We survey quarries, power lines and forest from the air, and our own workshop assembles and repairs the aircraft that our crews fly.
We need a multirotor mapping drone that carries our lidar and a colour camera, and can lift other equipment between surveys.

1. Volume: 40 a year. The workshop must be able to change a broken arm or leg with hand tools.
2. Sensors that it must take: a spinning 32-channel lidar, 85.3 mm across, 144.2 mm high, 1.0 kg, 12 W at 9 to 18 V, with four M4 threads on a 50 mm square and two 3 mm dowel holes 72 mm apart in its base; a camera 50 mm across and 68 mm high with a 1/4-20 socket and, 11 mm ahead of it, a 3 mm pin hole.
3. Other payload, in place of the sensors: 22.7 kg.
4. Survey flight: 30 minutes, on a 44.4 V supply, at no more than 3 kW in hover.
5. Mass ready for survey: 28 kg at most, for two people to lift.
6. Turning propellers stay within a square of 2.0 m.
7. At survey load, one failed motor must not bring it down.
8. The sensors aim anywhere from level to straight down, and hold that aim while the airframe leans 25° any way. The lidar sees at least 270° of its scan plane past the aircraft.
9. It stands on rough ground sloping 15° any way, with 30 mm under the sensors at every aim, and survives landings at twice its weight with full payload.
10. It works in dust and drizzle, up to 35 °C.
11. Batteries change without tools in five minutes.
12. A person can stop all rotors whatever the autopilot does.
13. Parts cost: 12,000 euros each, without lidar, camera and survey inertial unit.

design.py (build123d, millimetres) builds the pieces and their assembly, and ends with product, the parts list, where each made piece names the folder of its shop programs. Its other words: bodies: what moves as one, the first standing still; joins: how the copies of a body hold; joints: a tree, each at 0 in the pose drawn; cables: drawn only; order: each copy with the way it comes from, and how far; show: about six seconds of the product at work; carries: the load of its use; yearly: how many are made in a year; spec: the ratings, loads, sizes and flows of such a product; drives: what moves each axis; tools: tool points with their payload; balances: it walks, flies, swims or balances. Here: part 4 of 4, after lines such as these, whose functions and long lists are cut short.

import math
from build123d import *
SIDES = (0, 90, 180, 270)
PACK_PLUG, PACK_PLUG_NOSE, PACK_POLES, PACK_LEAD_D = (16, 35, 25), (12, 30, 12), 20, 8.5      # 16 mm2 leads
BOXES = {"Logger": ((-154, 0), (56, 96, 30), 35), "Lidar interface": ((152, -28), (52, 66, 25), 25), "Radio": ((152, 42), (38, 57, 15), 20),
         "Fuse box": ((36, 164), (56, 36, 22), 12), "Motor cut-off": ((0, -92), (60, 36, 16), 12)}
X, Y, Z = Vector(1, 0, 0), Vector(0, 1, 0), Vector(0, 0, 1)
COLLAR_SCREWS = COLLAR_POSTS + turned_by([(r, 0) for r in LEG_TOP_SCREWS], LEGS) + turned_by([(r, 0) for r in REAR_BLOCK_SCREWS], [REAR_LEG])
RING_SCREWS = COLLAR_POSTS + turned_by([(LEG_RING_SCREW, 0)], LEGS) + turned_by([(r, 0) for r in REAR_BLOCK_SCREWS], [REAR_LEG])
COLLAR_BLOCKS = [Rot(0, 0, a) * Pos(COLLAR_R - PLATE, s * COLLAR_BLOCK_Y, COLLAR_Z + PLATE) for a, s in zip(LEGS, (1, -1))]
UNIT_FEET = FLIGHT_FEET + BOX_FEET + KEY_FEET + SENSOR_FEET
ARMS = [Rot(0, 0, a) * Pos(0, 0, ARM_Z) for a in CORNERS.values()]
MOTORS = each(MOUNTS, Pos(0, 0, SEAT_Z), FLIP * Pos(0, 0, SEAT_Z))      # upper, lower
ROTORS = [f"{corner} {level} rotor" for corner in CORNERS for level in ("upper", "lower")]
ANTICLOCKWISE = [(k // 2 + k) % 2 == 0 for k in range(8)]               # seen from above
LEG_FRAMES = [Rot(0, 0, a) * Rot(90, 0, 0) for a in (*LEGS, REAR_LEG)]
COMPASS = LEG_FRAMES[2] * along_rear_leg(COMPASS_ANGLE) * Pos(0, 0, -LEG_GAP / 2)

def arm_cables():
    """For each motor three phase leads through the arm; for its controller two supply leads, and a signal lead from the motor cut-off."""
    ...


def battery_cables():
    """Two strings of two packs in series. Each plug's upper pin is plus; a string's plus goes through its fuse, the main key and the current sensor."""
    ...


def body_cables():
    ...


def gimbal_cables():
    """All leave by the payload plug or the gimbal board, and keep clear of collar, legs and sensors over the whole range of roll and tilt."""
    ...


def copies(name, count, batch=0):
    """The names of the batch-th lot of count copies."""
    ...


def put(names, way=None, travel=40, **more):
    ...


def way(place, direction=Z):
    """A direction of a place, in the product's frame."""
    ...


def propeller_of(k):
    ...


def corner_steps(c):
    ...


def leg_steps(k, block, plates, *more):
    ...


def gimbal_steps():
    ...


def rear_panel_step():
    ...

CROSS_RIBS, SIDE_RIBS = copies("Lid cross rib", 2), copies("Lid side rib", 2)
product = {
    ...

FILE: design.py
    # Rails
    # - 44.4 V (50.4 full), 64 A in hover, 144 A with the full payload, 280 A at peak: two strings of two packs. Each string takes half, through 180 A plugs, 16 mm2 leads
    #   and a 150 A fuse; both go through the main key and the current sensor to the power board
    # - 44.4 V, 35 A each: power board, XT60 plugs, eight 80 A motor controllers; from each one's bullet plugs three phase leads through its arm to its motor
    # - 44.4 V, 3 A fuse: power board, payload plug, gimbal board
    # - 15 V, 3 A each: two converters on the gimbal board, each through a shunt to the three-phase bridge of the roll or the tilt motor
    # - 12 V, 3 A: fused converter on the power board to the lidar interface (lidar, 1 A), the logger (1.2 A, with the camera on its data cable) and the fan (0.35 A)
    # - 5 V, 3 A: fused converter on the power board to the flight controller alone, which feeds antenna, compass, current sensor and status lamp
    # - 5 V, 3 A: a second fused converter to the flight controller's backup input and, each behind a fuse of its own, to the radio and the motor cut-off
    # - 5 V and 3.3 V, 0.5 A: converters on the gimbal board, for the inertial unit and both encoder boards
    # Signals: the flight controller reads the battery voltage on both its supply plugs, the current sensor, and each pack's cells, current and temperature on the packs' data pins.
    # Each pack's CAN port is isolated from its cells, since the upper pack of a string stands a whole pack's voltage above ground.
    # It has a lead to the motor cut-off, radio, logger, antenna, compass and arming button, and gives the time pulse to the lidar interface, the logger (camera trigger)
    # and, through the gimbal board, the inertial unit, whose raw data go straight to the logger.
    # Stop: the eight motor signals pass the cut-off's relays. The stop button, or the cut-off's own receiver from a safe distance, opens them whatever the
    # flight controller does, and every motor controller shuts down. With the rotors at rest, pulling the main key cuts every rail.
    # Air: in through eight screens under the motor controllers, past them and the packs, and out by the fan in the rear panel.
    # All but the heavy single leads have several cores, with their own return, and are drawn as one strand without their small plugs
    "cables": arm_cables() + battery_cables() + body_cables() + gimbal_cables(),
    "order": [
        put("Bottom plate-1"), put(["Cord grip-1", *copies("Inlet screen", 8)], Z, 10), put("Payload socket-1", -Z, 25), put("Payload nut-1", Z, 20),
        put(copies("Deck post", 6), Z, 10), put(copies("Post screw", 6), -Z, 15),
        put(copies("Board spacer", 4), Z, 10), put(copies("Spacer screw", 4), -Z, 12), put(copies("Gimbal damper", 4), -Z, 10), put(copies("Damper screw", 4), Z, 15),
        put(copies("Flight damper", 4), Z, 10), put(copies("Unit screw", 4), -Z, 12), put("Flight tray-1", Z, 10), put(copies("Tray screw", 4), Z, 10), put("Flight controller-1", Z, 10),
        put([f"{name}-1" for name in (*BOXES, "Key socket", "Current sensor")], Z, 10), put(copies("Unit screw", len(UNIT_FEET))[4:], -Z, 12),
        *[leg_steps(k, f"Leg block-{k + 1}", copies("Leg plate", 2, k)) for k in range(2)],
        leg_steps(2, "Rear leg block-1", copies("Rear leg plate", 2), put("Compass-1", way(COMPASS), 20), put(copies("Compass screw", 2), -way(COMPASS), 15)),
        {"group": "undercarriage", "steps": [
            put("Collar ring-1"), *[put(wall, Z, 10) for wall in copies("Collar wall", 6) + copies("Leg wall", 2)], put(copies("Collar post", 3) + copies("Collar block", 2), Z, 55),
            *[put(screw, way(block, X), 12) for screw, block in zip(copies("Wall screw", 2), COLLAR_BLOCKS)], put(copies("Wall screw", 2, 1), -Z, 12),
            *[put(f"@leg {k + 1}", way(frame, X), 50) for k, frame in enumerate(LEG_FRAMES)], put(copies("Ring screw", len(RING_SCREWS)), -Z, 15)]},
        put("@undercarriage", -Z, 35), put(copies("Collar screw", len(COLLAR_SCREWS)), Z, 15),
        *[step for c in range(4) for step in corner_steps(c)],
        put("Power board-1", Z, 100), put(copies("Board screw", 4), Z, 10),
        *gimbal_steps(), put("@gimbal", -Z, 60), put(copies("Damper screw", 4, 1), -Z, 15), put("Payload plug-1", -Z, 15),
        {"group": "deck", "steps": [put("Deck-1"), put(copies("Pack pad", 2), Z, 10), put(copies("Strap", 4), in_place="threaded")]},

        put("@deck", Z, 110), put(["Post screw-7", "Post screw-8"], Z, 15), put(copies("Pack guide", 2), Z, 100), put(copies("Lid post", 4), Z, 20),
        rear_panel_step(), *[put(panel, way(Rot(0, 0, a), -Y), 50) for panel, a in zip(("Panel-1", "Panel-2", "@rear panel", "Panel-3"), SIDES)],
        *[put(copies("Panel screw", 4, c), way(arm, X), 10) for c, arm in enumerate(ARMS)],
        {"group": "top", "steps": [put("Top plate-1"), put("Ground plane-1", -Z, 12), put(["Light bar-1", "Satellite antenna-1", "Lid gasket-1"], Z, 12), put([*copies("Bar screw", 2), "Antenna nut-1"], -Z, 12), put("Status lamp-1", -Y, 12)]},
        put("@top", Z, 20), put(copies("Cleat screw", 8, 1), Z, 15),
        *[{"group": f"inner pack {n}", "steps": [put(f"Battery pack-{n + 1}"), put(f"Pack cushion-{n}", X * side, 10)]} for n, side in ((1, -1), (2, 1))],
        *[put(pack, Z, 100) for pack in ("@inner pack 1", "@inner pack 2", "Battery pack-1", "Battery pack-4")], put(copies("Pack plug", 4), path=[[0, PACK_PLUG_NOSE[2] + 1, 0], [0, 0, 65]]),
        {"group": "lid", "steps": [put("Lid-1"), put(SIDE_RIBS, -Z, 20), *[put(rib, side, 10) for rib, side in zip(CROSS_RIBS, (-Y, Y))], put(copies("Lid retainer", 4), -Z, 10)]}, put("@lid", Z, 20), put(copies("Lid screw", 4), Z, 20),
        *[step for k, motor in enumerate(MOTORS) for step in (
            put(f"Prop adapter-{k + 1}", way(motor), 30), put(propeller_of(k), way(motor), 20), put(f"Prop clamp-{k + 1}", way(motor), 10), put(copies("Prop screw", 4, k), way(motor), 35))],
        put("Main key-1", Y, 20),
    ],
    "show": [
        {"move": {**{rotor: (1 if ccw else -1) * 720 * (n + 1) for rotor, ccw in zip(ROTORS, ANTICLOCKWISE)}, "scan": 360 * (n + 1), **pose}, "seconds": 1.5, "steady": True}
        for n, pose in enumerate([{"roll": 25, "tilt": -25}, {"roll": -25, "tilt": 30}, {"roll": 0, "tilt": 110}, {"tilt": 0}])
    ],
    "carries": [{"on": ["Bottom plate-1"], "newtons": 223}],
    "spec": {"grams": 26800, "volts": 44.4, "watts": 3000, "run_hours": 0.5,
             "loads": [{"on": "Motor plate-1", "newtons": 170, "way": [0, 0, 1]}]},       # full thrust of one coaxial pair
}
